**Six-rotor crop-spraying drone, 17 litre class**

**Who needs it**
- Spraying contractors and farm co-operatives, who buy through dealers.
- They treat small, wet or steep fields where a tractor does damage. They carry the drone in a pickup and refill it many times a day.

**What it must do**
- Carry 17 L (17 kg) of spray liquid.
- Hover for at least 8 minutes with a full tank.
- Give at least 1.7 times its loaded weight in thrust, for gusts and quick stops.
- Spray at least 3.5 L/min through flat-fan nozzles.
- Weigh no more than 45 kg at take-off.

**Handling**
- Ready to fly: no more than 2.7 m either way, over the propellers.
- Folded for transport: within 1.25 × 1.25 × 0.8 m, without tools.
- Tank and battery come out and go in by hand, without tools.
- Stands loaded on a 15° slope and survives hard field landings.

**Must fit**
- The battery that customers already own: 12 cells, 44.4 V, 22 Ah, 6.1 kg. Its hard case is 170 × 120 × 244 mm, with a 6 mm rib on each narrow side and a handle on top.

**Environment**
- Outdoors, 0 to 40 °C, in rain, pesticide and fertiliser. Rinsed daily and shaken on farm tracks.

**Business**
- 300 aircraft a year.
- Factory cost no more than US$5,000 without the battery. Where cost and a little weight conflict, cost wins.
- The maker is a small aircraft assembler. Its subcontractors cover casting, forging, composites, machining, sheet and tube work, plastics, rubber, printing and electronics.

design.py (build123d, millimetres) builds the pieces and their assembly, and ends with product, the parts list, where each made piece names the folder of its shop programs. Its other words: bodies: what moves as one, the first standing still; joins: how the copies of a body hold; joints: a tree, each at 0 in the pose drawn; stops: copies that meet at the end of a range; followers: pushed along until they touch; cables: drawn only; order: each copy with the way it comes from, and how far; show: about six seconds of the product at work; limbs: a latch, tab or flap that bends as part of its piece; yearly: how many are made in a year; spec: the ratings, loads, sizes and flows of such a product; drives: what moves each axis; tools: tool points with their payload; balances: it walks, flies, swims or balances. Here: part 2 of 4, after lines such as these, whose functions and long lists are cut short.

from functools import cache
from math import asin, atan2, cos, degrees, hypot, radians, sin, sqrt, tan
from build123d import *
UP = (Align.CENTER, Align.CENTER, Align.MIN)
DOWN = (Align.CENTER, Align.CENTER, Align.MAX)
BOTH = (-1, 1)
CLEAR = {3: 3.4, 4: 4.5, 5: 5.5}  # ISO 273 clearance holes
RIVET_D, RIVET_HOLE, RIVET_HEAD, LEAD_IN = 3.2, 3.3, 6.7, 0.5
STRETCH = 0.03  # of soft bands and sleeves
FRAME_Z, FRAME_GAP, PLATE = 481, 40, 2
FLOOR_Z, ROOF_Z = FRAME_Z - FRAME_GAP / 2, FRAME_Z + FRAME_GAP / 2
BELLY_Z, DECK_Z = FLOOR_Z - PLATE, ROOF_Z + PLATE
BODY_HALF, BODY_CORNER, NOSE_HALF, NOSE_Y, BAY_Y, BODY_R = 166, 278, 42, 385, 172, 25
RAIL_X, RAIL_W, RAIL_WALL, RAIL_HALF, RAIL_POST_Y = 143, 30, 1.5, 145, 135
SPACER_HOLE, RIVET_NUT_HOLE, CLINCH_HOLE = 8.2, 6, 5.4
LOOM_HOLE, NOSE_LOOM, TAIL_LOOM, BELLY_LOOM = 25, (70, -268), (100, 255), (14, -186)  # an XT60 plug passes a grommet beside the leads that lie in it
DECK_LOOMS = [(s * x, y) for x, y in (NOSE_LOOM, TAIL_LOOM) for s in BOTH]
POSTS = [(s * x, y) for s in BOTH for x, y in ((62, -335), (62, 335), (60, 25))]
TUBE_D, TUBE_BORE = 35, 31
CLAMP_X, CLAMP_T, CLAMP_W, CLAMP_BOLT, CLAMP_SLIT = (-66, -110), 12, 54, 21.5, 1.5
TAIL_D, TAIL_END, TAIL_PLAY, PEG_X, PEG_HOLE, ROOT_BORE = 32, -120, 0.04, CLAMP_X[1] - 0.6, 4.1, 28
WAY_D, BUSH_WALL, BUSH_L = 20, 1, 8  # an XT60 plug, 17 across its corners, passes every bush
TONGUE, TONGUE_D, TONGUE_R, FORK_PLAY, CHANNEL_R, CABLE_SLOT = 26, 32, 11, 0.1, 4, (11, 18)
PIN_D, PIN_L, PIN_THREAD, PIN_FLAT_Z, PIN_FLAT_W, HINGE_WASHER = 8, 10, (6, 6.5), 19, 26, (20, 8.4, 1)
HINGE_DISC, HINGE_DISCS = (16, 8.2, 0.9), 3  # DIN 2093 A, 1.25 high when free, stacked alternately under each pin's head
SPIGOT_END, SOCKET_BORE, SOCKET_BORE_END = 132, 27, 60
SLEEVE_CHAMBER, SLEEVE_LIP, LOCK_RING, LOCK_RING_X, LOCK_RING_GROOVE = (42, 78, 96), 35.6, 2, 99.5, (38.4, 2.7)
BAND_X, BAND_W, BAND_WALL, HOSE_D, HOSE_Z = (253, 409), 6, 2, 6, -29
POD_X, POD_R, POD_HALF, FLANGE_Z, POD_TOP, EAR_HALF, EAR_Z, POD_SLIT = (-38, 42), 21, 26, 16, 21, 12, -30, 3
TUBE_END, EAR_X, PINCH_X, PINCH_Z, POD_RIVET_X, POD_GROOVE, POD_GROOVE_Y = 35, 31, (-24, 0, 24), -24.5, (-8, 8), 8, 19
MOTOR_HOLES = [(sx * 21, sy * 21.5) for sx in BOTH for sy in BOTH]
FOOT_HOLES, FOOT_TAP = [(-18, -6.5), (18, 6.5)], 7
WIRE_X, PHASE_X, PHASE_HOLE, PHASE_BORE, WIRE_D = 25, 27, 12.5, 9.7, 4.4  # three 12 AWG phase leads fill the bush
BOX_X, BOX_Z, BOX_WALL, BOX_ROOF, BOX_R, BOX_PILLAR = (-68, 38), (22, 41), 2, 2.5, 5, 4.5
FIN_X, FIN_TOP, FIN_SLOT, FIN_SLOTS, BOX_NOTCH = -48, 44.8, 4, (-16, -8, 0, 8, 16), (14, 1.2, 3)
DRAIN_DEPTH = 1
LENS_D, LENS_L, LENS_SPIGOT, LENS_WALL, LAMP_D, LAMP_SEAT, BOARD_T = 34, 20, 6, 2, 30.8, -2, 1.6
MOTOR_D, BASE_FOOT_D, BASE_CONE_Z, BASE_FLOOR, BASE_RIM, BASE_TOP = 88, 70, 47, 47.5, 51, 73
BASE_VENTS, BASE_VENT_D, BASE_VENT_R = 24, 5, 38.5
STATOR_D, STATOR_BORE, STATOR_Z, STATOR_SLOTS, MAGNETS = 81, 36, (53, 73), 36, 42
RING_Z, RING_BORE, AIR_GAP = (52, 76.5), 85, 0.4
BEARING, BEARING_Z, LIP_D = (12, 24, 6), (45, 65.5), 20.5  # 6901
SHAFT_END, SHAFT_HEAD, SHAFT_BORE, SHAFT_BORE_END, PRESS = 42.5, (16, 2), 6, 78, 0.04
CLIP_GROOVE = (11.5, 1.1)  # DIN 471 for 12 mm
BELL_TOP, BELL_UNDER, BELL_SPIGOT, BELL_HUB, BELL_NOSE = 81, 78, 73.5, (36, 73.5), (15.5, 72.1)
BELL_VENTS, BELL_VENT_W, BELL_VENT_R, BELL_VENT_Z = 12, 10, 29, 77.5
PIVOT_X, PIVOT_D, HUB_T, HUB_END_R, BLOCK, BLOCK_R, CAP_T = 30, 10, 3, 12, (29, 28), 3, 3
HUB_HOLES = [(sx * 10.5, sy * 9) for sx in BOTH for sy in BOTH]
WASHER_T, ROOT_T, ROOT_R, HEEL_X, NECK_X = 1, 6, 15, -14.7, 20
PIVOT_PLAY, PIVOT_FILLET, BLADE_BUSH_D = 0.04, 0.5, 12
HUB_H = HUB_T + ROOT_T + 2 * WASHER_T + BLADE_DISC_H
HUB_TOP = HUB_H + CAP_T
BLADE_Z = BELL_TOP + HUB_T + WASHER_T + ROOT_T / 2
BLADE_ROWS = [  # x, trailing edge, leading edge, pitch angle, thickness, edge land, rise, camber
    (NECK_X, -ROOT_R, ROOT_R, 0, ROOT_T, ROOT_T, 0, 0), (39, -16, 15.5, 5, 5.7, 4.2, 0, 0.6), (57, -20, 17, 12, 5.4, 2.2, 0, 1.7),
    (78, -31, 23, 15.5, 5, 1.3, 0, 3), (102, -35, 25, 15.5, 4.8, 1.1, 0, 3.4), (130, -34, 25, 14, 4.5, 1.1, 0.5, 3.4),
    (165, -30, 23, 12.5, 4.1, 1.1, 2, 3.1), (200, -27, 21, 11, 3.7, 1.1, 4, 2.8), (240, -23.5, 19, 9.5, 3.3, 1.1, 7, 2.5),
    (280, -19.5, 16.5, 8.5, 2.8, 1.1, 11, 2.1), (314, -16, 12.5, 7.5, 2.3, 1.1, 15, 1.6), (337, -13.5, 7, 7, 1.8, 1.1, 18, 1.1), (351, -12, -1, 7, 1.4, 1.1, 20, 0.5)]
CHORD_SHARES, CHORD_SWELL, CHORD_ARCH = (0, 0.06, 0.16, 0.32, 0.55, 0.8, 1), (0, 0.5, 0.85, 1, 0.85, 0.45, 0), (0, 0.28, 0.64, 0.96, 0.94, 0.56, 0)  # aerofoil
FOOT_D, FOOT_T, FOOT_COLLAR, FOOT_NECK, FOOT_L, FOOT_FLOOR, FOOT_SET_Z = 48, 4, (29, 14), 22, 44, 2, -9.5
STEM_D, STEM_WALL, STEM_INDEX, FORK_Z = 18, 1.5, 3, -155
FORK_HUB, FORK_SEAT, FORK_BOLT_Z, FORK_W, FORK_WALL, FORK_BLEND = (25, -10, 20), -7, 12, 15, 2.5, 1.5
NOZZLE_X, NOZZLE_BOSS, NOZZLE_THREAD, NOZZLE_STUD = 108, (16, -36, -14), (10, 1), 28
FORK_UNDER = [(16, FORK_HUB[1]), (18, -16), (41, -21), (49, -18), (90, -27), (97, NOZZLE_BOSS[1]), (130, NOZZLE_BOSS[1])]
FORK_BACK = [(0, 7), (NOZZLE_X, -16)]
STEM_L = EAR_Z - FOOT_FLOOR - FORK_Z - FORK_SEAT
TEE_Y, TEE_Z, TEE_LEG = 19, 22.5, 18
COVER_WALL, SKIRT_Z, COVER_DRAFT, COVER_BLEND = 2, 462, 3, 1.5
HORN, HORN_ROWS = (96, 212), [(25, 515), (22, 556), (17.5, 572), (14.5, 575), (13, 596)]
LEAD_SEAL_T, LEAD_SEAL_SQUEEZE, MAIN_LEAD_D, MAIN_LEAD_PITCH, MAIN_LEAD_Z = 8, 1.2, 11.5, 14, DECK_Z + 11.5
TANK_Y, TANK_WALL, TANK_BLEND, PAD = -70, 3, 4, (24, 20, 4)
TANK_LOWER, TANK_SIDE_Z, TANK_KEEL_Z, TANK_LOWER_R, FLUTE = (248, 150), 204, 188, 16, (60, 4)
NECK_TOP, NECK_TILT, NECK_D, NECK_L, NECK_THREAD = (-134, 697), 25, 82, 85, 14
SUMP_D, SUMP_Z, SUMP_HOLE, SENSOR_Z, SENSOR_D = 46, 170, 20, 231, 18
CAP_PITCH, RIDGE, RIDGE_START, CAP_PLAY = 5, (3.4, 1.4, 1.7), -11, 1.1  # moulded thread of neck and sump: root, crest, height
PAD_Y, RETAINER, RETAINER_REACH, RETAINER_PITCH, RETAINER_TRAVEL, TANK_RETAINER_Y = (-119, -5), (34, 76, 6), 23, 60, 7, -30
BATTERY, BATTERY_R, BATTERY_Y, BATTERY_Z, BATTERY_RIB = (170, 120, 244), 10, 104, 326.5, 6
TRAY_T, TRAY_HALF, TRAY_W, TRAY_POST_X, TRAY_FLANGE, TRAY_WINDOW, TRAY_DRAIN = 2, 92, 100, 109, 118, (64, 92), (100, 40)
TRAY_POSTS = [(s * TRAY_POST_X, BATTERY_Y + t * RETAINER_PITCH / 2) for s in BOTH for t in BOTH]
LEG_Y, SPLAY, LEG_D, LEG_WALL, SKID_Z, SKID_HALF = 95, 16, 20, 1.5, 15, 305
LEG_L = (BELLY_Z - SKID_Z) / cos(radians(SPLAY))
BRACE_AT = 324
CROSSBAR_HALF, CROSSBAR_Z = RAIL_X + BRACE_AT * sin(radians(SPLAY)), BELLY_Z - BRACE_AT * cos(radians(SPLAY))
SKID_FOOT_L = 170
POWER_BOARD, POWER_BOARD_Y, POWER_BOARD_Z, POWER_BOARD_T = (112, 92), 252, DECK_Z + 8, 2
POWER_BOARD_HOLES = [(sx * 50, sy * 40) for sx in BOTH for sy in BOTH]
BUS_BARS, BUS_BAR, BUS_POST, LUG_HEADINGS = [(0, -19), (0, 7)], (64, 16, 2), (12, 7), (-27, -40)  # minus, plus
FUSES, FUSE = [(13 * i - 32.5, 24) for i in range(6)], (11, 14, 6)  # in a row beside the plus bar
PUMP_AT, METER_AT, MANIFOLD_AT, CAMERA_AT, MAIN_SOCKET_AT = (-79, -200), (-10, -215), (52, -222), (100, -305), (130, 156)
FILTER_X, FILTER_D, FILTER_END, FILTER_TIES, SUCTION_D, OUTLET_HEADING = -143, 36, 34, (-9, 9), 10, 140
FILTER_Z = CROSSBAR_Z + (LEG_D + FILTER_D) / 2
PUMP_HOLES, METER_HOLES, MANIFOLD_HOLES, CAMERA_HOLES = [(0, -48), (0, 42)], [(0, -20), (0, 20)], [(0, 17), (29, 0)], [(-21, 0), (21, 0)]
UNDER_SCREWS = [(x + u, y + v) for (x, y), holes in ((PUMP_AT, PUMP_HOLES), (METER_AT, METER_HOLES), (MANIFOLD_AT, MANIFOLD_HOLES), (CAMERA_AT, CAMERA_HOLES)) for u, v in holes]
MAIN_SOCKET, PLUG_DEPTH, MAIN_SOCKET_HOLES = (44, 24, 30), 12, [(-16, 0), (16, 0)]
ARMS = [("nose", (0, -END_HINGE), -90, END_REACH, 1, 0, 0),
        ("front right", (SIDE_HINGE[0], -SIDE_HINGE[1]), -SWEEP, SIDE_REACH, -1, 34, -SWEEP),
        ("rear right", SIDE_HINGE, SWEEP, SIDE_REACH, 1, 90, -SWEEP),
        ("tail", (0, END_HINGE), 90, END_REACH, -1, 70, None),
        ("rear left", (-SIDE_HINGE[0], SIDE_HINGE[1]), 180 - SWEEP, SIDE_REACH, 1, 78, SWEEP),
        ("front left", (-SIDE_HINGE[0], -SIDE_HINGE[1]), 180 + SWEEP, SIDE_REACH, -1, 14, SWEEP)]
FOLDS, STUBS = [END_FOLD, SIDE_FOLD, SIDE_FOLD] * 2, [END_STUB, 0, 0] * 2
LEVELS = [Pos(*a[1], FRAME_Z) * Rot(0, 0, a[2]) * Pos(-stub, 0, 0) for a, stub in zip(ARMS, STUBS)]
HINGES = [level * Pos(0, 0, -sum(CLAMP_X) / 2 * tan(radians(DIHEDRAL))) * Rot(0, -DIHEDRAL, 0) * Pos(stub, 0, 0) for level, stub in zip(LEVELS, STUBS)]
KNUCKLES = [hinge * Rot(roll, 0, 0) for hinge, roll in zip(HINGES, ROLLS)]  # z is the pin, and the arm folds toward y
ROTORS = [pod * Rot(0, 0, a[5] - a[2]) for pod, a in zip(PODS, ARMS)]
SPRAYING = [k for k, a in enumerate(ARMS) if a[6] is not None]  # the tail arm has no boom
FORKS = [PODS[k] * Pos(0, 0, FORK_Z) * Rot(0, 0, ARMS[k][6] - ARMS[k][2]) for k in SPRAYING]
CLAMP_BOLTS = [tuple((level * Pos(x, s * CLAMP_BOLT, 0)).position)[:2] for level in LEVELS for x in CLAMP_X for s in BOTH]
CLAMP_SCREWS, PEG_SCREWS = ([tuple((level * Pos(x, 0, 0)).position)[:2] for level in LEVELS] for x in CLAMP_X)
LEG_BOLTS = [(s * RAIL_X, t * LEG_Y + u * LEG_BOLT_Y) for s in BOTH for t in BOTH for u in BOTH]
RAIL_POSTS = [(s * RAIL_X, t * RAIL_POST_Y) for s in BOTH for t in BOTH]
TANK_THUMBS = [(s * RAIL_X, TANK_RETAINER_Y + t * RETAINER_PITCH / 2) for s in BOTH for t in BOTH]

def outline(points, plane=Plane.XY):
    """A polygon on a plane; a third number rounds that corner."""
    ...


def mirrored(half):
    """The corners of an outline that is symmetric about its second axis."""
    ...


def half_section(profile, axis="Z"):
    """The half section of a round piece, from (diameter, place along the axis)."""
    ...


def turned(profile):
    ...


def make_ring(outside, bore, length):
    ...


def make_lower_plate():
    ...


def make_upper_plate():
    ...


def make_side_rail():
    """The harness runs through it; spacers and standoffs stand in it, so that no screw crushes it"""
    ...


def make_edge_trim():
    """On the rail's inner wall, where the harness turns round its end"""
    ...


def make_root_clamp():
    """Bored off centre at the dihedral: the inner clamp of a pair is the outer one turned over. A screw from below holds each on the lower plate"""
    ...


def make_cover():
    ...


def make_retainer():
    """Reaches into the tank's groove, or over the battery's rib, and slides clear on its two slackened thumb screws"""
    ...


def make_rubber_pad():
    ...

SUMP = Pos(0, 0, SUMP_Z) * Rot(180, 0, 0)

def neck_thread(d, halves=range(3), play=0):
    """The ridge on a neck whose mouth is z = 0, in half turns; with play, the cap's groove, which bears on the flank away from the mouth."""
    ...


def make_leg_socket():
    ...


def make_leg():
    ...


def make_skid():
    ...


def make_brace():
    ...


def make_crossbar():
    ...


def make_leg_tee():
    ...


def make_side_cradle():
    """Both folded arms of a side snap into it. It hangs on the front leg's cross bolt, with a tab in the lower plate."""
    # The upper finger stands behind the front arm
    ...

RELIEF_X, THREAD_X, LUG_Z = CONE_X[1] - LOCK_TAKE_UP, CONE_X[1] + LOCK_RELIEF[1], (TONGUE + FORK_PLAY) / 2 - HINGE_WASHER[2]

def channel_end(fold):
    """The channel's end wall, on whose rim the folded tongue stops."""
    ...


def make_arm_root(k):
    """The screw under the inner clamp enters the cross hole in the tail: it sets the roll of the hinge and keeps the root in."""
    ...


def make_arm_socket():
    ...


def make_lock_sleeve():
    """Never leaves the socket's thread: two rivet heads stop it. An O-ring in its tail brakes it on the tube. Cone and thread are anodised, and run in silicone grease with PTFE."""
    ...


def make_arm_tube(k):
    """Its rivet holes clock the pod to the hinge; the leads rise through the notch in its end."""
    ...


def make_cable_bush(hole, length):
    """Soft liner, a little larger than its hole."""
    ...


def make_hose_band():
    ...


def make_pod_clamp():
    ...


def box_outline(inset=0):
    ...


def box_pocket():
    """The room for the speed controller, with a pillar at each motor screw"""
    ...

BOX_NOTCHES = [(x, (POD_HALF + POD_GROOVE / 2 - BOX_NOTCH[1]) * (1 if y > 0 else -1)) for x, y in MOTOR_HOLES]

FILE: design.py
def make_controller_housing():
    with BuildPart() as housing:
        extrude(Pos(0, 0, BOX_Z[0]) * box_outline(), FIN_TOP - BOX_Z[0])
        with BuildSketch(Plane.XY.offset(BOX_Z[1])):
            with Locations((FIN_X, 0)):
                Rectangle(100, 60, align=(Align.MIN, Align.CENTER))
            with Locations(*[(FIN_X, y) for y in FIN_SLOTS]):
                Rectangle(60, FIN_SLOT)
            Circle(BEARING[1] / 2 - 0.03, mode=Mode.SUBTRACT)  # pilot for the motor base; it also keeps the bearings in
            Circle(LIP_D / 2)
        extrude(amount=10, mode=Mode.SUBTRACT)
        extrude(Pos(0, 0, BOX_Z[0]) * box_pocket(), BOX_Z[1] - BOX_ROOF - BOX_Z[0], mode=Mode.SUBTRACT)
        with Locations(*MOTOR_HOLES):
            Hole(CLEAR[4] / 2)
        with Locations((PHASE_X, 0)):
            Hole(PHASE_HOLE / 2)
        with Locations((0, 0, BOX_Z[1] - DRAIN_DEPTH)):  # drains the room under the bearings to both sides
            Box(FIN_SLOT, 2 * POD_HALF, 10, align=UP, mode=Mode.SUBTRACT)
        with BuildSketch(Plane.XY.offset(BOX_Z[0])):
            with Locations(*BOX_NOTCHES):
                SlotOverall(BOX_NOTCH[0], POD_GROOVE)
        extrude(amount=BOX_NOTCH[2], mode=Mode.SUBTRACT)
    return housing.part


def make_controller_cover():
    with BuildPart() as cover:
        with BuildSketch():
            add(box_outline())
            with Locations(*MOTOR_HOLES):
                Circle(CLEAR[4] / 2, mode=Mode.SUBTRACT)
            with Locations((WIRE_X, 0)):
                Circle(WAY_D / 2, mode=Mode.SUBTRACT)
        extrude(amount=BOX_Z[0] - POD_TOP)
    return cover.part


LENS_IN = [(0, LENS_L - LENS_WALL), (LENS_D - 6, LENS_L - LENS_WALL, 5), (LENS_D - 4.6, LAMP_SEAT), (LAMP_D + 0.2, LAMP_SEAT), (LAMP_D + 0.5, -LENS_SPIGOT)]


def make_lamp_lens():
    outside = [(TUBE_D - 0.8, -LENS_SPIGOT), (TUBE_D - 0.1, 0.5 - LENS_SPIGOT), (TUBE_D + 0.02, 0), (TUBE_D + 2.5, 0), (TUBE_D + 2.3, LENS_WALL), (LENS_D, LENS_WALL), (LENS_D - 2, LENS_L, 7), (0, LENS_L)]
    with BuildPart() as lens:
        revolve(half_section([*outside, *LENS_IN]), Axis.Z)
    return lens.part


def make_lamp_board():
    with BuildPart() as board:
        Cylinder(LAMP_D / 2, BOARD_T, align=UP)
    return board.part


# ---------------------------------------------------------------- motor

LIP_Z = BEARING_Z[1] + BEARING[2]
BASE_UNDER = [(BASE_FOOT_D, BOX_Z[1]), (MOTOR_D, BASE_CONE_Z), (MOTOR_D, BASE_RIM)]
BEARING_SEAT = BEARING[1] - 0.01  # M7, as for a light alloy housing
BASE_BORE = [(BEARING[1] + 1, BOX_Z[1]), (BEARING_SEAT, BOX_Z[1] + 0.5), (BEARING_SEAT, LIP_Z), (LIP_D, LIP_Z), (LIP_D, BASE_TOP)]
BASE_HUB = [(STATOR_BORE - 1.05, BASE_TOP), (STATOR_BORE - 0.05, BASE_TOP - 0.5), (STATOR_BORE - 0.05, STATOR_Z[0]), (STATOR_BORE + 4, STATOR_Z[0]), (STATOR_BORE + 4, BASE_RIM)]
BASE_WELL = (STATOR_BORE + 4, MOTOR_D - 4)
BELL_OUT = [(MOTOR_D - 8, BELL_TOP), (MOTOR_D, BELL_TOP - 3), (MOTOR_D, RING_Z[1])]
BELL_RIM = [(RING_BORE - 1.05, BELL_SPIGOT), (RING_BORE - 0.05, BELL_SPIGOT + 0.5), (RING_BORE - 0.05, RING_Z[1]), (MOTOR_D, RING_Z[1])]
BELL_WELL = (BELL_HUB[0], MOTOR_D - 9)
SHAFT_TOP = BELL_TOP + SHAFT_HEAD[1]
JOURNAL = BEARING[0] - 0.01  # ground to g6: it slides through both bearings, and the rotor comes off once the circlip is out
SHAFT = [(BEARING[0] - 1, SHAFT_END), (JOURNAL, SHAFT_END + 0.5), (JOURNAL, LIP_Z), (BEARING[0] + PRESS, BELL_NOSE[1]), (BEARING[0] + PRESS, BELL_TOP),
         (SHAFT_HEAD[0] - 0.05, BELL_TOP), (SHAFT_HEAD[0] - 0.05, SHAFT_TOP - 0.5), (SHAFT_HEAD[0] - 1.05, SHAFT_TOP)]
SPACER = (BEARING[1] - 0.1, LIP_D + 0.5, BEARING_Z[1] - BEARING_Z[0] - BEARING[2])
INNER_SPACER, INNER_COLLAR = (15.5, BEARING[0] + 0.1), (SPACER[1] - 0.6, 3)  # outside and bore; diameter and width
INNER_SPACER_OUT = [(INNER_SPACER[0], SPACER[2]), *[(d, (SPACER[2] + INNER_COLLAR[1]) / 2) for d in (INNER_SPACER[0], INNER_COLLAR[0])]]
INNER_SPACER_BORE = [(INNER_SPACER[1] + 2 * LEAD_IN, SPACER[2]), (INNER_SPACER[1], SPACER[2] - LEAD_IN)]


def make_motor_base():
    well = [(BASE_WELL[1], BASE_RIM), (BASE_WELL[1], BASE_FLOOR), (BASE_WELL[0], BASE_FLOOR)]
    with BuildPart() as base:
        revolve(half_section([*BASE_UNDER, *well, *BASE_HUB[-2::-1], *BASE_BORE[::-1]]), Axis.Z)
        with PolarLocations(BASE_VENT_R, BASE_VENTS, start_angle=180 / BASE_VENTS):
            Hole(BASE_VENT_D / 2)
        with Locations(*MOTOR_HOLES):
            Hole(4 / 2)
        with Locations((PHASE_X, 0)):
            Hole(PHASE_HOLE / 2)
    return base.part


def make_motor_bell():
    under = [(BELL_WELL[1], BELL_SPIGOT), (BELL_WELL[1], BELL_UNDER), (BELL_WELL[0], BELL_UNDER), BELL_HUB, (BELL_NOSE[0], BELL_HUB[1]), BELL_NOSE,
             (BEARING[0], BELL_NOSE[1]), (BEARING[0], BELL_TOP - 0.5), (BEARING[0] + 1, BELL_TOP)]
    with BuildPart() as bell:
        revolve(half_section([*BELL_OUT, *BELL_RIM[-2::-1], *under]), Axis.Z)
        with BuildSketch(Plane.XY.offset(BELL_VENT_Z)):  # the spokes between these fan the windings
            with PolarLocations(BELL_VENT_R + 15, BELL_VENTS, start_angle=180 / BELL_VENTS):
                SlotCenterToCenter(30, BELL_VENT_W)
        extrude(amount=10, mode=Mode.SUBTRACT)
        with Locations(*HUB_HOLES):
            Hole(3 / 2)
    return bell.part


def make_motor_shaft():
    """The seat in the bell is a press fit; the head is the propeller's pilot, and shuts the bore against rain"""
    groove = [(JOURNAL, BEARING_Z[0] - CLIP_GROOVE[1]), (CLIP_GROOVE[0], BEARING_Z[0] - CLIP_GROOVE[1]), (CLIP_GROOVE[0], BEARING_Z[0]), (JOURNAL, BEARING_Z[0])]
    with BuildPart() as shaft:
        revolve(half_section([*SHAFT[:2], *groove, *SHAFT[2:], (0, SHAFT_TOP), (0, SHAFT_BORE_END), (SHAFT_BORE, SHAFT_BORE_END), (SHAFT_BORE, SHAFT_END)]), Axis.Z)
    return shaft.part


def make_bearing_spacer():
    return make_ring(*SPACER)


def make_inner_spacer():
    """As long as the outer spacer, so that both bearings share the thrust. Its collar centres it in that one until the shaft slides in"""
    half = [*INNER_SPACER_BORE[::-1], *INNER_SPACER_OUT]
    with BuildPart() as spacer:
        revolve(half_section([*half, *[(d, SPACER[2] - z) for d, z in half[::-1]]]), Axis.Z)
    return spacer.part


def make_stator():
    """Laminated core with a coil on each tooth"""
    height = STATOR_Z[1] - STATOR_Z[0]
    with BuildPart() as stator:
        with Locations((0, 0, STATOR_Z[0])):
            add(make_ring(STATOR_D, STATOR_D - 3, height))
            add(make_ring(58, STATOR_BORE, height))
        with Locations((0, 0, sum(STATOR_Z) / 2)):
            with PolarLocations(33.6, STATOR_SLOTS):
                Box(9.2, 4.4, height + 7)
                Box(12, 2, height)
    return stator.part


def make_magnet_ring():
    bore = STATOR_D + 2 * AIR_GAP
    with BuildPart() as ring:
        with Locations((0, 0, RING_Z[0])):
            add(make_ring(MOTOR_D, RING_BORE, RING_Z[1] - RING_Z[0]))
        with Locations((0, 0, sum(STATOR_Z) / 2)):
            with PolarLocations(bore / 2 + 1, MAGNETS):
                Box(2, 5, STATOR_Z[1] - STATOR_Z[0])
    return ring.part


def make_bearing_inner():
    return make_ring(15.8, BEARING[0], BEARING[2])


def make_bearing_outer():
    _, d, w = BEARING
    return turned([(d, 0), (d, w), (20.6, w), (20.6, w - 0.3), (15.9, w - 0.3), (15.9, 0.3), (20.6, 0.3), (20.6, 0)])


def make_circlip():
    with BuildPart() as clip:
        with BuildSketch():
            with Locations((0, 0.4)):
                Circle(CLIP_GROOVE[0] / 2 + 1.4)
            with Locations((-3.3, -6.4), (3.3, -6.4)):
                Circle(1.7)
                Circle(0.85, mode=Mode.SUBTRACT)
            Circle(CLIP_GROOVE[0] / 2, mode=Mode.SUBTRACT)
            Rectangle(3.3, 12, align=(Align.CENTER, Align.MAX), mode=Mode.SUBTRACT)
        extrude(amount=1)
    return clip.part


# ---------------------------------------------------------------- propeller

# Blades are paired within 0.1 g; each bell with its magnets, and each propeller, is then balanced to ISO 21940 G6.3.

def hub_outline():
    with BuildSketch() as hub:
        SlotCenterToCenter(2 * PIVOT_X, 2 * HUB_END_R)
        add(outline(mirrored([(BLOCK[0] / 2 + 9, -HUB_END_R + 1), (BLOCK[0] / 2 + 1, -BLOCK[1] / 2 - 1, 8)])[1:3] + [(-PIVOT_X, -HUB_END_R), (-PIVOT_X, HUB_END_R)]
                    + [(s * (BLOCK[0] / 2 + 1), BLOCK[1] / 2 + 1, 8) for s in BOTH] + [(PIVOT_X, HUB_END_R), (PIVOT_X, -HUB_END_R)]))
    return hub.sketch


def hub_posts():
    with BuildSketch() as posts:
        with Locations(*[(s * PIVOT_X, 0) for s in BOTH]):
            Circle((PIVOT_D - PIVOT_PLAY) / 2)
    return posts.sketch


def hub_block():
    with BuildSketch() as block:
        RectangleRounded(*BLOCK, BLOCK_R)
    return block.sketch


def make_propeller_hub():
    """Both posts pass through reamed holes of the cap, and carry their blades in double shear."""
    with BuildPart() as hub:
        extrude(hub_outline(), HUB_T)
        extrude(hub_posts(), HUB_TOP)
        fillet(hub.edges(Select.NEW), PIVOT_FILLET)
        chamfer(hub.edges().group_by(Axis.Z)[-1], 0.3)
        extrude(hub_block(), HUB_H)
        Hole(SHAFT_HEAD[0] / 2)
        with Locations(*HUB_HOLES):
            Hole(CLEAR[3] / 2)
        with Locations(*[(s * PIVOT_X, 0) for s in BOTH]):
            Hole(5 / 2)
    return hub.part


def make_hub_cap():
    with BuildPart() as cap:
        with BuildSketch():
            add(hub_outline())
            Circle(6, mode=Mode.SUBTRACT)
            with Locations(*HUB_HOLES):
                Circle(CLEAR[3] / 2, mode=Mode.SUBTRACT)
            with Locations(*[(s * PIVOT_X, 0) for s in BOTH]):
                Circle(PIVOT_D / 2, mode=Mode.SUBTRACT)
        extrude(amount=CAP_T)
    return cap.part


def camber_line(x, trail, lead, angle, thick, land, rise, camber):
    """The middle line of a section, from the leading edge to the trailing one."""
    ys = [lead + (trail - lead) * share for share in CHORD_SHARES]
    return [Vector(x, y, rise + y * tan(radians(angle)) + camber * arch) for y, arch in zip(ys, CHORD_ARCH)]


def blade_section(*row):
    """A cambered aerofoil with a land at each edge."""
    thick, land = row[4:6]
    skins = [[p + Vector(0, 0, side * (land + (thick - land) * swell) / 2) for p, swell in zip(camber_line(*row), CHORD_SWELL)] for side in (1, -1)]
    back, belly = (Edge.make_spline(points, parameters=list(CHORD_SHARES)) for points in skins)
    return Face(Wire([back, Edge.make_line(skins[0][-1], skins[1][-1]), belly, Edge.make_line(skins[1][0], skins[0][0])]))


@cache
def make_anticlockwise_blade():
    with BuildPart() as blade:
        with BuildSketch():
            Circle(ROOT_R)
            Rectangle(NECK_X, 2 * ROOT_R, align=(Align.MIN, Align.CENTER))
            Circle(BLADE_BUSH_D / 2, mode=Mode.SUBTRACT)  # moulded round its bush
            with Locations((HEEL_X, 0)):  # land for the gate
                Rectangle(2, ROOT_R, align=(Align.MAX, Align.CENTER), mode=Mode.SUBTRACT)
        extrude(amount=ROOT_T / 2, both=True)
        loft([blade_section(*row) for row in BLADE_ROWS])
    return blade.part


def make_blade_bush():
    return make_ring(BLADE_BUSH_D, PIVOT_D + 0.02, ROOT_T)


def make_clockwise_blade():
    with BuildPart() as blade:
        add(make_anticlockwise_blade())
        mirror(about=Plane.XZ, mode=Mode.REPLACE)
    return blade.part


# ---------------------------------------------------------------- spray boom

FOOT_OUT = [(FOOT_NECK - 1, -FOOT_L), (FOOT_NECK, 0.5 - FOOT_L), (FOOT_NECK, -FOOT_COLLAR[1] - 3), (FOOT_COLLAR[0], -FOOT_COLLAR[1]), (FOOT_COLLAR[0], -FOOT_T), (FOOT_D, -FOOT_T), (FOOT_D, 0)]
FOOT_BORE = [(STEM_D + 1.1, -FOOT_L), (STEM_D + 0.1, 0.5 - FOOT_L), (STEM_D + 0.1, -FOOT_FLOOR), (14, -FOOT_FLOOR), (14, 0)]


def make_boom_foot():
    with BuildPart() as foot:
        revolve(half_section([*FOOT_OUT, *FOOT_BORE[::-1]]), Axis.Z)
        with Locations(*FOOT_HOLES):
            Hole(CLEAR[4] / 2)
        with Locations((0, 0, FOOT_SET_Z)):
            Cylinder(4 / 2, FOOT_NECK, rotation=(0, 90, 0), align=UP, mode=Mode.SUBTRACT)
    return foot.part


STEM_INDEX_Z, STEM_INDEXES = STEM_L + FOOT_FLOOR + FOOT_SET_Z, sorted({(ARMS[k][2] - ARMS[k][6]) % 180 for k in SPRAYING})


def make_boom_stem():
    """The set screw's point enters one of the cross holes at the top: it hangs the boom and sets its heading."""
    with BuildPart() as stem:
        add(make_ring(STEM_D, STEM_D - 2 * STEM_WALL, STEM_L))
        with Locations((0, 0, FORK_BOLT_Z - FORK_SEAT)):
            Cylinder(CLEAR[4] / 2, 2 * STEM_D, rotation=(90, 0, 0), mode=Mode.SUBTRACT)
        with Locations(*[Pos(0, 0, STEM_INDEX_Z) * Rot(0, 0, angle) for angle in STEM_INDEXES]):
            Cylinder(STEM_INDEX / 2, 2 * STEM_D, rotation=(0, 90, 0), mode=Mode.SUBTRACT)
    return stem.part


def fork_below():
    """All that lies under the fork's arch."""
    with BuildPart() as below:
        extrude(outline(mirrored([*FORK_UNDER, (150, FORK_UNDER[-1][1]), (150, -70)]), Plane.XZ), 45, both=True)
    return below.part


def fork_beam(wall=0):
    """Both arms of the fork as a solid, or with wall the channels under them."""
    (_, z0), (x1, z1) = FORK_BACK
    ends = (STEM_D / 2 + 2.8, NOZZLE_X - NOZZLE_THREAD[0] / 2 - 2.2) if wall else (0, NOZZLE_X)
    sections = []
    for x, lean in zip(ends, (-1, 1)):
        top = z0 + (z1 - z0) * x / x1 - wall
        shape = mirrored([(FORK_W / 2 + 0.4 - wall, -32), (FORK_W / 2 - 0.7 - wall, 0, 5.5 - wall)])
        plane = Plane((x, 0, top), x_dir=(0, 1, 0), z_dir=(1, 0, lean * 0.03 * bool(wall)))
        sections.append(outline(shape, plane))
    with BuildPart() as beam:
        loft(sections, ruled=True)
        if wall:
            ends = beam.faces().sort_by(Axis.X)
            fillet([e for face in (ends[0], ends[-1]) for e in face.edges().sort_by(Axis.Z)[1:]], FORK_BLEND)
        mirror(about=Plane.YZ)
    return beam.part


def make_boom_fork(drilled=True):
    hub_d, hub_low, hub_top = FORK_HUB
    boss_d, boss_low, boss_top = NOZZLE_BOSS
    with BuildPart() as fork:
        add(fork_beam())
        add(fork_below(), mode=Mode.SUBTRACT)
        with Locations((0, 0, hub_low)):
            Cone(hub_d / 2 + 0.4, hub_d / 2 - 0.15, hub_top - hub_low, align=UP)
        fillet(fork.edges(Select.NEW).filter_by(lambda e: e.center().Z > hub_low + 1), FORK_BLEND)
        with Locations((0, 0, FORK_SEAT)):
            Cone(STEM_D / 2 + 0.05, STEM_D / 2 + 0.3, hub_top - FORK_SEAT, align=UP, mode=Mode.SUBTRACT)
        with Locations(*[(s * NOZZLE_X, 0, boss_low) for s in BOTH]):
            Cone(boss_d / 2 + 0.2, boss_d / 2 - 0.2, boss_top - boss_low, align=UP)
            if drilled:
                Cylinder(NOZZLE_THREAD[0] / 2, boss_top - boss_low, align=UP, mode=Mode.SUBTRACT)
            else:
                Cone(4.2, 4.45, boss_top - boss_low, align=UP, mode=Mode.SUBTRACT)
        add(fork_beam(FORK_WALL), mode=Mode.SUBTRACT)
        if drilled:
            with Locations((0, 0, FORK_BOLT_Z)):
                Cylinder(CLEAR[4] / 2, 2 * hub_d, rotation=(90, 0, 0), mode=Mode.SUBTRACT)
    return fork.part


def make_nozzle_body():
    """Threaded stud with a spigot for 6 x 4 tube, and the anti-drip valve at its side."""
    with BuildPart() as body:
        add(turned([(3, NOZZLE_STUD + 5), (3.8, NOZZLE_STUD + 5), (4.6, NOZZLE_STUD + 2), (4.2, NOZZLE_STUD), (NOZZLE_THREAD[0], NOZZLE_STUD), (NOZZLE_THREAD[0], 0),
                    (17, 0), (17, -5), (14, -5), (14, -38), (3, -38)]))
        with Locations(Plane((5, 0, -20), z_dir=(1, 0, 0))):
            add(turned([(0, 0), (13, 0), (13, 7), (23, 7), (23, 19), (12, 21), (12, 28), (0, 28)]))
    return body.part


def make_nozzle_nut():
    """Union nut that squeezes the tube on the spigot."""
    d, top = NOZZLE_THREAD[0], NOZZLE_STUD + 4
    with BuildPart() as nut:
        with Locations((0, 0, NOZZLE_STUD - 5)):
            add(make_hexagon(d, 12, 5))
        add(turned([(d, NOZZLE_STUD), (11.8, NOZZLE_STUD), (11.8, NOZZLE_STUD + 1), (8, top), (HOSE_D + 0.2, top), (HOSE_D + 0.2, top - 2), (d, NOZZLE_STUD + 0.5)]))
    return nut.part


def make_nozzle_cap():
    with BuildPart() as cap:
        add(turned([(14, -38), (20, -38), (22, -42), (22, -56), (17, -60), (10, -60), (10, -46), (3, -46), (3, -38.01)]))
        with Locations(*[(s * 12, 0, -49) for s in BOTH]):
            Box(6, 3, 12)
    return cap.part


def make_nozzle_tip():
    with BuildPart() as tip:
        add(turned([(3, -46), (10, -46), (10, -60), (13, -60), (11, -66), (1, -66), (1, -63), (3, -62)]))
        with Locations((0, 0, -66)):
            Box(14, 1, 3, mode=Mode.SUBTRACT)  # flat fan
    return tip.part

def make_hose_tee():
    """Push-in tee with a mounting lug; its origin is the middle of the run."""
    lug_y = FORK_HUB[0] / 2 + 0.2 - TEE_Y
    with BuildPart() as tee:
        Cylinder(6, 2 * TEE_LEG, rotation=(0, 90, 0))
        Cylinder(6, TEE_LEG, align=UP)
        with Locations((0, lug_y + 1.5, 0)):
            Box(10, 3, TEE_Z - FORK_BOLT_Z + 5, align=DOWN)
        with Locations((0, lug_y, FORK_BOLT_Z - TEE_Z)):
            Cylinder(CLEAR[4] / 2, 10, rotation=(90, 0, 0), mode=Mode.SUBTRACT)
        Cylinder(HOSE_D / 2, 2 * TEE_LEG, rotation=(0, 90, 0), mode=Mode.SUBTRACT)
        Cylinder(HOSE_D / 2, TEE_LEG, align=UP, mode=Mode.SUBTRACT)
    return tee.part


# ---------------------------------------------------------------- bought units

def make_case(length, width, height):
    with BuildPart() as case:
        Box(length, width, height, align=UP)
        fillet(case.edges().filter_by(Axis.Z), 3)
        chamfer(case.edges().group_by(Axis.Z)[-1], 1)
    return case.part


def make_speed_controller():
    """Heat plate, board and two capacitors; z = 0 lies against the housing's roof"""
    with BuildPart() as controller:
        with Locations((-18, 0, 0)):
            Box(70, 28, 3, align=DOWN)
        with Locations((-14, 0, -3)):
            Box(96, 31, 2, align=DOWN)
        with Locations((-48, -7, -9.8), (-48, 7, -9.8)):
            Cylinder(5, 25, rotation=(0, 90, 0))
        with Locations((2, 0, -5)):
            Box(20, 22, 8, align=DOWN)
    return controller.part


def make_power_board():
    with BuildPart() as board:
        with BuildSketch():
            RectangleRounded(*POWER_BOARD, 6)
            with Locations(*POWER_BOARD_HOLES):
                Circle(3.2 / 2, mode=Mode.SUBTRACT)
        extrude(amount=POWER_BOARD_T)
    return board.part


def make_bus_bar():
    with BuildPart() as bar:
        Box(*BUS_BAR, align=UP)
        with Locations((0, 0, BUS_BAR[2])):
            add(make_ring(BUS_POST[0], 6, BUS_POST[1]))
    return bar.part


def make_motor_fuse():
    """Block whose two end caps are soldered to the board"""
    w, d, h = FUSE
    with BuildPart() as fuse:
        with Locations((0, 0, 0.5)):
            Box(w - 1, d - 2, h - 1, align=UP)
        with Locations(*[(0, s * (d - 3.5) / 2, 0) for s in BOTH]):
            Box(w, 3.5, h, align=UP)
    return fuse.part


LUG_PALM, LUG_BARREL = 2, (9.5, 12, 27)


def make_cable_lug():
    d, start, end = LUG_BARREL
    with BuildPart() as lug:
        with BuildSketch():
            Circle(7)
            Rectangle(start + 1, d - 2, align=(Align.MIN, Align.CENTER))
            Circle(3.2, mode=Mode.SUBTRACT)
        extrude(amount=LUG_PALM)
        with Locations(Plane((0, 0, d / 2), z_dir=(1, 0, 0))):
            add(turned([(0, start), (d, start), (d, end), (7, end), (7, start + 2), (0, start + 2)]))
    return lug.part


def make_battery():
    """Upright pack with a carrying handle and a guide rib on each side"""
    w, d, h = BATTERY
    with BuildPart() as battery:
        Box(w, d, h, align=UP)
        fillet(battery.edges().filter_by(Axis.Z), BATTERY_R)
        fillet(battery.edges().group_by(Axis.Z)[-1], 6)
        chamfer(battery.edges().group_by(Axis.Z)[0], 3)
        extrude(outline(mirrored([(w / 2, 4), (w / 2 + BATTERY_RIB, 16), (w / 2 + BATTERY_RIB, DECK_Z - BATTERY_Z)]), Plane.XZ), 35, both=True)
        extrude(outline(mirrored([(55, h), (48, h + 34, 10)]), Plane.XZ), 9, both=True)
        extrude(outline(mirrored([(44, h), (40, h + 24, 5)]), Plane.XZ), 9, both=True, mode=Mode.SUBTRACT)
    return battery.part


def make_main_socket():
    w, d, h = MAIN_SOCKET
    with BuildPart() as socket:
        add(make_case(w, d, h))
        with Locations((0, 0, h)):
            Box(w - 5, d - 5, PLUG_DEPTH, align=DOWN, mode=Mode.SUBTRACT)
        with Locations(*MAIN_SOCKET_HOLES):
            Cylinder(4 / 2, 8, align=UP, mode=Mode.SUBTRACT)
    return socket.part


def make_battery_plug():
    w, d, h = MAIN_SOCKET
    with BuildPart() as plug:
        Box(w - 5 + PRESS, d - 5 + PRESS, PLUG_DEPTH, align=DOWN)
        add(make_case(w, d, h))
    return plug.part


def make_antenna():
    """Helix in a case that fits the horn"""
    (r0, z0), (r1, z1) = HORN_ROWS[-2:]
    gap = COVER_WALL + 0.1
    slope = (r0 - r1) / (z1 - z0 + 0.6 * COVER_WALL - COVER_WALL)
    return turned([(0, 548), (18, 548), (2 * (r0 - gap - 3 * slope), z0 + 1.5), (2 * (r1 - gap + 2 * slope), z1 - COVER_WALL - 2), (0, z1 - COVER_WALL - 2)])


def flanged(body, holes):
    """A unit that hangs under the lower plate, with a lug for each screw."""
    with BuildPart() as unit:
        add(body)
        with BuildSketch():
            SlotCenterPoint(((holes[0][0] + holes[1][0]) / 2, (holes[0][1] + holes[1][1]) / 2), holes[1], 12)
        extrude(amount=-4)
        with Locations(*holes):
            Hole(CLEAR[4] / 2, 4)
    return unit.part


PUMP_AXIS_Z, PORT_Z = -34, -18


def make_pump():
    """Diaphragm head with its pressure switch, ports to both sides, and the motor's stator behind."""
    with BuildPart() as pump:
        extrude(outline(mirrored([(6, 0), (6, -9), (27, -9), (27, -32), (23, -52, 8), (3, -72), (3, -77)]), Plane.XZ.offset(6)), 32)
        with Locations((0, 0, PUMP_AXIS_Z)):
            Cylinder(24, 22, rotation=(90, 0, 0))
            Cylinder(4, 30, rotation=(-90, 0, 0), align=UP)
        with Locations((0, -22, PORT_Z)):
            Cylinder(8, 76, rotation=(0, 90, 0))
            Cylinder(4, 76, rotation=(0, 90, 0), mode=Mode.SUBTRACT)
            Cylinder(SUCTION_D / 2, 38, rotation=(0, -90, 0), align=UP, mode=Mode.SUBTRACT)
    return flanged(pump.part, PUMP_HOLES)


def make_pump_rotor():
    return turned([(8.1, 11.5), (44, 11.5), (44, 28), (38, 31), (8.1, 31)])


def make_flowmeter():
    with BuildPart() as meter:
        with Locations((0, 0, -16)):
            Cylinder(15, 24, rotation=(90, 0, 0))
        with Locations((0, -7, PORT_Z)):
            Cylinder(6, 44, rotation=(0, 90, 0))
            Cylinder(4, 44, rotation=(0, 90, 0), mode=Mode.SUBTRACT)
    return flanged(meter.part, METER_HOLES)


MANIFOLD_PORTS = [(0, -1), (14, -1), (14, 1), (-14, 1), (-14, -1)]  # x and side, in the order of the booms


def make_manifold():
    with BuildPart() as manifold:
        Box(44, 18, 26, align=DOWN)
        with Locations(*[Plane((x, s * 8, PORT_Z), z_dir=(0, s, 0)) for x, s in MANIFOLD_PORTS]):
            Cylinder(5.5, 6, align=UP)
        with Locations(*[Plane((x, s * 5, PORT_Z), z_dir=(0, s, 0)) for x, s in MANIFOLD_PORTS]):
            Cylinder(HOSE_D / 2, 9, align=UP, mode=Mode.SUBTRACT)
        with Locations((0, 0, PORT_Z)):
            Cylinder(6.5, 32, rotation=(0, -90, 0), align=UP)
            Box(38, 12, 9, mode=Mode.SUBTRACT)
            Cylinder(4, 32, rotation=(0, -90, 0), align=UP, mode=Mode.SUBTRACT)
    return flanged(manifold.part, MANIFOLD_HOLES)


def make_camera():
    """Looks forward from under the right cheek, past the nose arm and its boom"""
    with BuildPart() as camera:
        Box(28, 26, 28, align=DOWN)
        fillet(camera.edges().filter_by(Axis.Y).group_by(Axis.Z)[0], 5)
        with Locations((0, -13, -17)):
            Cylinder(8, 18, rotation=(90, 0, 0))
    return flanged(camera.part, CAMERA_HOLES)


def make_line_filter():
    half = [(SUCTION_D, FILTER_END), (17, FILTER_END), (17, 17), (FILTER_D, 17, 4)]
    return turned([*half, *[(d, -z, *r) for d, z, *r in half[::-1]]])


def make_cable_tie():
    """Drawn tight round crossbar and filter."""
    with BuildPart() as tie:
        with BuildSketch():
            for strap, mode in ((1.3, Mode.ADD), (0, Mode.SUBTRACT)):
                small, large, rise = LEG_D / 2 + strap, FILTER_D / 2 + strap, FILTER_Z - CROSSBAR_Z
                lean = asin((large - small) / rise)
                add(outline(mirrored([(small * cos(lean), -small * sin(lean)), (large * cos(lean), rise - large * sin(lean))])), mode=mode)
                Circle(small, mode=mode)
                with Locations((0, rise)):
                    Circle(large, mode=mode)
        extrude(amount=2.4, both=True)
        with Locations((FILTER_D / 2 + 2.9, rise)):
            Box(5.6, 8, 7.9)
    return tie.part


def make_filler_cap():
    """z = 0 is the neck's mouth, where the cap's gasket bears outside the strainer's flange."""
    with BuildPart() as cap:
        add(turned([(1.5, 4), (NECK_D + 8, 4, 3), (NECK_D + 9, -NECK_THREAD), (NECK_D + CAP_PLAY, -NECK_THREAD), (NECK_D + CAP_PLAY, 0), (NECK_D - 6, 0), (NECK_D - 6, 2), (1.5, 2)]))
        add(neck_thread(NECK_D, range(-3, 4), CAP_PLAY / 2), mode=Mode.SUBTRACT)
        with Locations((0, 0, -NECK_THREAD)):
            with PolarLocations(NECK_D / 2 + 4.3, 24):
                Cylinder(0.8, 14, align=UP)
    return cap.part


def make_filler_strainer():
    """Ribbed basket in the neck"""
    with BuildPart() as basket:
        add(turned([(0, -52), (52, -52), (71.5, 0), (NECK_D - 7, 0), (NECK_D - 7, 1.5), (68.5, 1.5), (49, -50), (0, -50)]))
        with Locations((0, 0, -14), (0, 0, -36)):
            with PolarLocations(30, 8):
                Box(16, 15, 17, mode=Mode.SUBTRACT)
    return basket.part


OUTLET_Z, OUTLET_L, COUPLING_L = 12, 32, 20
OUTLET = Pos(0, 0, OUTLET_Z) * Rot(0, 0, -OUTLET_HEADING) * Rot(0, 90, 0)


def make_outlet_cap():
    """z = 0 is the sump's mouth, and z points away from the tank. The valve in the elbow shuts when the coupling is pulled."""
    with BuildPart() as cap:
        add(turned([(9, 0), (SUMP_D + CAP_PLAY, 0), (SUMP_D + CAP_PLAY, -NECK_THREAD), (SUMP_D + 8, -NECK_THREAD), (SUMP_D + 8, 3, 2), (16, 3), (16, OUTLET_Z + 8, 3), (0, OUTLET_Z + 8), (0, OUTLET_Z + 4), (9, OUTLET_Z + 4)]))
        add(neck_thread(SUMP_D, range(-3, 4), CAP_PLAY / 2), mode=Mode.SUBTRACT)
        with Locations(OUTLET):
            add(turned([(0, 5), (14, 5), (14, 14), (17, 16), (17, OUTLET_L), (0, OUTLET_L)]))
            add(turned([(0, 0), (7.5, 0), (7.5, OUTLET_L - 12), (12, OUTLET_L - 12), (12, OUTLET_L), (0, OUTLET_L)]), mode=Mode.SUBTRACT)
    return cap.part


def make_outlet_coupling():
    """Latches in the elbow and grips the suction hose; z = 0 is the elbow's mouth."""
    return turned([(7.5, -12), (11, -12), (11.95, -11), (11.95, 0), (16, 0), (16, COUPLING_L), (SUCTION_D, COUPLING_L), (SUCTION_D, 4), (7.5, 4)])


def make_level_sensor():
    """Pushes into its seal from outside; z = 0 is the tank's face."""
    with BuildPart() as sensor:
        add(turned([(0, -24), (12, -22), (12, 2), (23, 2), (23, 4), (8, 4), (8, 13), (0, 13)]))
        with BuildSketch(Plane.XY.offset(4)):
            RegularPolygon(9.5, 6, major_radius=False)
        extrude(amount=4)
    return sensor.part


def make_sensor_plug():
    """Screws onto the sensor's M8 socket, and comes off before the tank is lifted."""
    return turned([(8, 8.5), (11, 8.5), (11, 15), (8, 16), (6, 22), (0, 22), (0, 13), (8, 13)])


def make_sensor_seal():
    """Squeezed from 3.6 to 3 between the sensor and the hole; its lip spreads behind the wall"""
    neck, behind = SENSOR_D + 0.6, -TANK_WALL - 0.3
    return turned([(11.4, 2), (24, 2), (24, 0), (neck, 0), (neck, behind), (SENSOR_D + 2, behind), (SENSOR_D - 2, behind - 3), (11.4, behind - 3)])


RUBBER_GROMMET_HOLE = LOOM_HOLE  # hole in the panel
RUBBER_GROMMET_T = 2  # panel thickness
RUBBER_GROMMET_BORE = 19  # bore, for the cable
RUBBER_GROMMET_OD = 31  # flange diameter
RUBBER_GROMMET_F = 2  # flange thickness, each side
RUBBER_GROMMET_H = 6  # height over all
RUBBER_GROMMET_SKIN = 0  # skin that closes the bore at the outer face, 0 if open


def make_rubber_grommet_grommet():
    with BuildPart() as grommet:
        with Locations((0, 0, RUBBER_GROMMET_F / 2), (0, 0, -RUBBER_GROMMET_T - RUBBER_GROMMET_F / 2)):
            Cylinder(RUBBER_GROMMET_OD / 2, RUBBER_GROMMET_F)
        fillet(grommet.edges(), 0.4 * RUBBER_GROMMET_F)
        with Locations((0, 0, -RUBBER_GROMMET_T / 2)):
            Cylinder(RUBBER_GROMMET_HOLE / 2, RUBBER_GROMMET_T)  # the groove that the panel sits in
        with Locations((0, 0, RUBBER_GROMMET_F - RUBBER_GROMMET_SKIN)):
            Cylinder(RUBBER_GROMMET_BORE / 2, RUBBER_GROMMET_H - RUBBER_GROMMET_SKIN, align=(Align.CENTER, Align.CENTER, Align.MAX), mode=Mode.SUBTRACT)
        rims = grommet.edges().filter_by(GeomType.CIRCLE).filter_by(lambda e: abs(e.radius - RUBBER_GROMMET_BORE / 2) < 0.01).sort_by(Axis.Z)
        fillet(rims[:1] if RUBBER_GROMMET_SKIN else rims, 0.2 * RUBBER_GROMMET_F)
    return grommet.part


def make_skid_foot():
    return turned([(0, 5), (2 * SKID_Z, 5, 4), (2 * SKID_Z, -SKID_FOOT_L, 2), (LEG_D * (1 - STRETCH), -SKID_FOOT_L), (LEG_D * (1 - STRETCH), 0), (0, 0)])


# ---------------------------------------------------------------- fasteners

# Every screw that goes into a tapped metal hole is set with medium thread lock; the thumb screws have a nylon patch.
CAP_HEAD = {3: (5.5, 3, 2.5), 4: (7, 4, 3)}  # ISO 4762: diameter, height, key
BUTTON_HEAD = {3: (5.7, 1.65, 2), 4: (7.6, 2.2, 2.5), 5: (9.5, 2.75, 3), 6: (10.5, 3.3, 4)}  # ISO 7380
LOCK_NUT = {3: (5.5, 2.4, 4), 4: (7, 3.2, 5)}  # ISO 10511: across flats, hexagon, height


def keyed(profile, key, top, depth):
    with BuildPart() as screw:
        revolve(half_section(profile), Axis.Z)
        with BuildSketch(Plane.XY.offset(top)):
            RegularPolygon(key / 2, 6, major_radius=False)
        extrude(amount=-depth, mode=Mode.SUBTRACT)
    return screw.part


@cache
def make_cap_screw(d, length):
    head, high, key = CAP_HEAD[d]
    return keyed([(0, -length), (d, -length), (d, 0), (head, 0), (head, high), (0, high)], key, high, high / 2)


@cache
def make_button_screw(d, length):
    head, high, key = BUTTON_HEAD[d]
    return keyed([(0, -length), (d, -length), (d, 0), (head, 0), (head, high / 5), (head * 0.85, high / 2), (head * 0.55, high), (0, high)], key, high, high * 0.6)


def make_set_screw():
    return keyed([(0, -6), (0.4, -6), (4, -4.2), (4, 0), (0, 0)], 2, 0, 2)


def make_tapping_screw():
    return turned([(0, -13), (0.7, -13), (3.5, -10.2), (3.5, 0), (6.6, 0), (6.6, 1.7), (4.5, 2.9), (0, 2.9)])


def make_thumb_screw():
    return turned([(0, -20), (4, -20), (4, 0), (8, 0), (8, 6), (16, 6), (16, 9.5), (0, 9.5)])


def make_hexagon(d, flats, length):
    with BuildPart() as hexagon:
        with BuildSketch():
            RegularPolygon(flats / 2, 6, major_radius=False)
            Circle(d / 2, mode=Mode.SUBTRACT)
        extrude(amount=length)
    return hexagon.part


@cache
def make_lock_nut(d):
    flats, body, high = LOCK_NUT[d]
    with BuildPart() as nut:
        add(make_hexagon(d, flats, body))
        add(make_ring(flats - 0.6, d, high))
    return nut.part


def make_rivet_nut():
    return turned([(4.7, 1), (9, 1), (9, 0), (5.9, 0), (5.9, -9.6), (5.1, -10), (4, -10), (4, -5.5), (4.7, -5.5)])


def make_clinch_nut():
    return turned([(4, 2), (7.9, 2), (7.9, 0), (CLINCH_HOLE, 0), (CLINCH_HOLE, -0.9), (4, -0.9)])


def make_hinge_pin():
    """Shoulder screw, a slip fit in the root; z = 0 is its shoulder, which is tightened onto the tongue."""
    d, length = PIN_THREAD
    return keyed([(0, -length), (d, -length), (d, 0), (PIN_D - 0.03, 0), (PIN_D - 0.03, PIN_L), (13, PIN_L), (13, PIN_L + 3), (0, PIN_L + 3)], 4, PIN_L + 3, 2.5)


def make_disc_spring(outside, bore, thick, high):
    """Pressed to its fitted height; the outer edge stands on z = 0."""
    return turned([(outside, 0), (outside, thick), (bore, high), (bore, high - thick)])


def make_blind_rivet(grip):
    return turned([(2, 1.3), (4.3, 1.1), (RIVET_HEAD, 0.45), (RIVET_HEAD, 0), (RIVET_D, 0), (RIVET_D, -grip - 0.1), (4.6, -grip - 0.6), (4.6, -grip - 1.5), (3.5, -grip - RIVET_D), (0, -grip - RIVET_D), (0, 0.4), (2, 0.4)])


# ---------------------------------------------------------------- places

FLIP, TO_X, TO_Y, FROM_Y = Rot(180, 0, 0), Rot(0, 90, 0), Rot(-90, 0, 0), Rot(90, 0, 0)
SIDES = [Rot(0, 0, 0), Rot(0, 0, 180)]  # right, left
LEGS = [side * Pos(RAIL_X, s * LEG_Y, BELLY_Z) * Rot(0, -SPLAY, 0) for side in SIDES for s in BOTH]
GEARS = [side * Pos(RAIL_X, 0, BELLY_Z) * Rot(0, -SPLAY, 0) for side in SIDES]
TEES = [place for gear in GEARS for place in (
    *[gear * Pos(0, s * LEG_Y, -BRACE_AT) * Rot(90 + 90 * s, 0, 0) for s in BOTH], *[gear * Pos(0, s * LEG_Y, -LEG_L) * FROM_Y for s in BOTH],
    gear * Pos(0, 0, -BRACE_AT) * FROM_Y * Rot(0, 0, 90 - SPLAY))]
FRONT_LEGS, REAR_LEGS = (0, 3), (1, 2)
NOZZLES = [fork * Rot(0, 0, a) * Pos(NOZZLE_X, 0, NOZZLE_BOSS[1]) for fork in FORKS for a in (0, 180)]
PIVOTS = [rotor * Rot(0, 0, a) * Pos(PIVOT_X, 0, BLADE_Z) for rotor in ROTORS for a in (0, 180)]
BANDS = [(k, x) for k in SPRAYING for x in BAND_X if x < ARMS[k][3] - 100]
TANK = Pos(0, TANK_Y, 0)
SENSOR = TANK * Pos(0, FLUTE[1] - TANK_LOWER[1] / 2, SENSOR_Z) * FROM_Y
PUMP_AXIS = Pos(*PUMP_AT, BELLY_Z + PUMP_AXIS_Z) * TO_Y
AVIONICS = {"Flight controller": ((0, -262), (48, 73, 17)), "Power module": ((62, -228), (34, 44, 12)), "Receiver": ((-62, -228), (34, 44, 12)), "Bus hub": ((0, -206), (50, 24, 12))}
TAPE = 2
END_ARMS, RIGHT_ARMS, LEFT_ARMS = (0, 3), (1, 2), (4, 5)
CHEEKS = [knuckle * turn for knuckle in KNUCKLES for turn in (Pos(), FLIP)]
HINGE_DISC_H = (LUG_Z + PIN_L - PIN_FLAT_Z) / HINGE_DISCS
DISC_STACK = [Pos(0, 0, PIN_FLAT_Z + (i + i % 2) * HINGE_DISC_H) * Rot(180 * (i % 2), 0, 0) for i in range(HINGE_DISCS)]
RETAINERS = [Pos(s * x, y, z) * side for x, y, z in ((RAIL_X, TANK_RETAINER_Y, BELLY_Z - RETAINER[2]), (TRAY_POST_X, BATTERY_Y, DECK_Z)) for s, side in zip(BOTH, SIDES[::-1])]
THUMBS = [*[Pos(*at, BELLY_Z - RETAINER[2]) * FLIP for at in TANK_THUMBS], *[Pos(*at, DECK_Z + RETAINER[2]) for at in TRAY_POSTS]]
BARS = [Pos(x, POWER_BOARD_Y + y, POWER_BOARD_Z + POWER_BOARD_T) for x, y in BUS_BARS]
LUGS = [bar * Pos(0, 0, BUS_BAR[2] + BUS_POST[1]) * Rot(0, 0, heading) for bar, heading in zip(BARS, LUG_HEADINGS)]
LEAD_SEAL = Pos(MAIN_SOCKET_AT[0], BAY_Y + LEAD_SEAL_T, 0) * FROM_Y
COUPLING = TANK * SUMP * OUTLET * Pos(0, 0, OUTLET_L)


def leg_face(k, along, out):
    """On leg k: so far down its axis and so far fore or aft of it, z pointing outward."""
    s = -1 if k % 2 == 0 else 1
    return LEGS[k] * Pos(0, s * out, -along) * (FROM_Y if s * out < 0 else TO_Y)


def unit_place(name):
    return Pos(*AVIONICS[name][0], DECK_Z + TAPE)


if __name__ == "__main__":
    clamp, socket, sleeve, pin, disc_spring, band = make_root_clamp(), make_arm_socket(), make_lock_sleeve(), make_hinge_pin(), make_disc_spring(*HINGE_DISC, HINGE_DISC_H), make_hose_band()
    (end_root, short_tube), (right_root, right_tube), (left_root, left_tube) = ((make_arm_root(k), make_arm_tube(k)) for k, _ in (END_ARMS, RIGHT_ARMS, LEFT_ARMS))
    hinge_bush, tail_bush, lock_ring = make_cable_bush(WAY_D, BUSH_L), make_cable_bush(ROOT_BORE, BUSH_L), Torus((TUBE_D + LOCK_RING) / 2, LOCK_RING / 2)
    tube_rivet, pod_rivet = make_blind_rivet((TUBE_D - SOCKET_BORE) / 2), make_blind_rivet(POD_R - TUBE_BORE / 2)
    pod_clamp, housing, lid, controller, lens, lamp = make_pod_clamp(), make_controller_housing(), make_controller_cover(), make_speed_controller(), make_lamp_lens(), make_lamp_board()
    base, stator, bell, magnets, shaft, spacer = make_motor_base(), make_stator(), make_motor_bell(), make_magnet_ring(), make_motor_shaft(), make_bearing_spacer()
    inner, outer, inner_spacer, circlip = make_bearing_inner(), make_bearing_outer(), make_inner_spacer(), make_circlip()
    wave = make_ring(18, 12.2, BELL_NOSE[1] - LIP_Z)
    hub, hub_cap, washer, ccw, cw = make_propeller_hub(), make_hub_cap(), make_ring(22, 11.2, WASHER_T), make_anticlockwise_blade(), make_clockwise_blade()
    foot, stem, fork, hose_tee, nozzle, nozzle_cap, nozzle_tip = make_boom_foot(), make_boom_stem(), make_boom_fork(), make_hose_tee(), make_nozzle_body(), make_nozzle_cap(), make_nozzle_tip()
    leg_socket, leg, skid, brace, crossbar, tee, skid_foot, cradle = make_leg_socket(), make_leg(), make_skid(), make_brace(), make_crossbar(), make_leg_tee(), make_skid_foot(), make_side_cradle()
    rail, cover, antenna, retainer, pad = make_side_rail(), make_cover(), make_antenna(), make_retainer(), make_rubber_pad()
    nut, set_screw, tapping, standoff, board_post = make_lock_nut(4), make_set_screw(), make_tapping_screw(), make_hexagon(4, 7, FRAME_GAP), make_hexagon(3, 5.5, POWER_BOARD_Z - DECK_Z)
    tape, pod_bush, bush = make_case(22, 22, TAPE), make_cable_bush(WAY_D, BUSH_L), make_ring(PHASE_HOLE + 0.3, PHASE_BORE, BASE_FLOOR - BOX_Z[1] + BOX_ROOF)
    assembly = Compound(children=[
        Pos(0, 0, BELLY_Z) * make_lower_plate(),  # Lower plate-1
        Pos(0, 0, ROOF_Z) * make_upper_plate(),  # Upper plate-1
        *[Pos(*at) * make_rubber_grommet_grommet() for at in (*[(*at, DECK_Z) for at in DECK_LOOMS], (*BELLY_LOOM, FLOOR_Z))],  # Grommet
        *[Pos(s * RAIL_X, 0, FRAME_Z) * rail for s in BOTH],  # Side rail
        *[Pos(s * (RAIL_X - (RAIL_W - RAIL_WALL) / 2), 0, FRAME_Z) * side * Pos(0, RAIL_HALF, 0) * make_edge_trim() for s in BOTH for side in SIDES],  # Edge trim
        *[Pos(*at, FLOOR_Z) * standoff for at in POSTS + RAIL_POSTS],  # Standoff
        *[Pos(*at, FLOOR_Z) * standoff for at in TRAY_POSTS],  # Steel standoff
        *[Pos(*at, FLOOR_Z) * make_ring(8, 5.3, FRAME_GAP) for at in LEG_BOLTS],  # Rail spacer
        *[Pos(*at, FLOOR_Z) * FLIP * make_rivet_nut() for at in TANK_THUMBS],  # Rivet nut
        *[Pos(*at, FLOOR_Z) * make_clinch_nut() for at in UNDER_SCREWS],  # Clinch nut
        *[Pos(*at, BELLY_Z) * FLIP * make_button_screw(4, 10) for at in POSTS + RAIL_POSTS],  # Belly screw with thread lock
        *[Pos(*at, DECK_Z) * make_button_screw(4, 10) for at in POSTS + RAIL_POSTS],  # Deck screw with thread lock
        *[level * Pos(x, 0, 0) * Rot(0, turn, 0) * clamp for level in LEVELS for x, turn in zip(CLAMP_X, (0, 180))],  # Root clamp
        *[Pos(*at, DECK_Z) * make_cap_screw(4, 50) for at in CLAMP_BOLTS],  # Clamp bolt
        *[Pos(*at, BELLY_Z) * FLIP * nut for at in CLAMP_BOLTS],  # Clamp nut
        *[Pos(*at, BELLY_Z) * FLIP * make_button_screw(4, 6) for at in CLAMP_SCREWS],  # Clamp screw
        *[Pos(*at, BELLY_Z) * FLIP * make_button_screw(4, 8) for at in PEG_SCREWS],  # Peg screw
        *[KNUCKLES[k] * end_root for k in END_ARMS],  # Arm root
        *[KNUCKLES[k] * right_root for k in RIGHT_ARMS],  # Right arm root
        *[KNUCKLES[k] * left_root for k in LEFT_ARMS],  # Left arm root
        *[knuckle * Pos(TAIL_END - stub - 1, 0, 0) * TO_X * tail_bush for knuckle, stub in zip(KNUCKLES, STUBS)],  # Tail bush
        *[knuckle * Pos(x, 0, 0) * TO_X * hinge_bush for knuckle, fold in zip(KNUCKLES, FOLDS) for x in (channel_end(fold) - BUSH_L, CABLE_SLOT[1] - 2)],  # Hinge bush
        *[cheek * Pos(0, 0, LUG_Z) * pin for cheek in CHEEKS],  # Hinge pin
        *[cheek * Pos(0, 0, LUG_Z) * make_ring(*HINGE_WASHER) for cheek in CHEEKS],  # Hinge friction washer
        *[cheek * place * disc_spring for cheek in CHEEKS for place in DISC_STACK],  # Disc spring
        *[knuckle * socket for knuckle in KNUCKLES],  # Arm socket
        *[knuckle * sleeve for knuckle in KNUCKLES],  # Lock sleeve
        *[knuckle * Pos(LOCK_RING_X, 0, 0) * TO_X * lock_ring for knuckle in KNUCKLES],  # Sleeve friction ring
        *[HINGES[k] * short_tube for k in END_ARMS],  # Short arm tube
        *[HINGES[k] * right_tube for k in RIGHT_ARMS],  # Right long arm tube
        *[HINGES[k] * left_tube for k in LEFT_ARMS],  # Left long arm tube
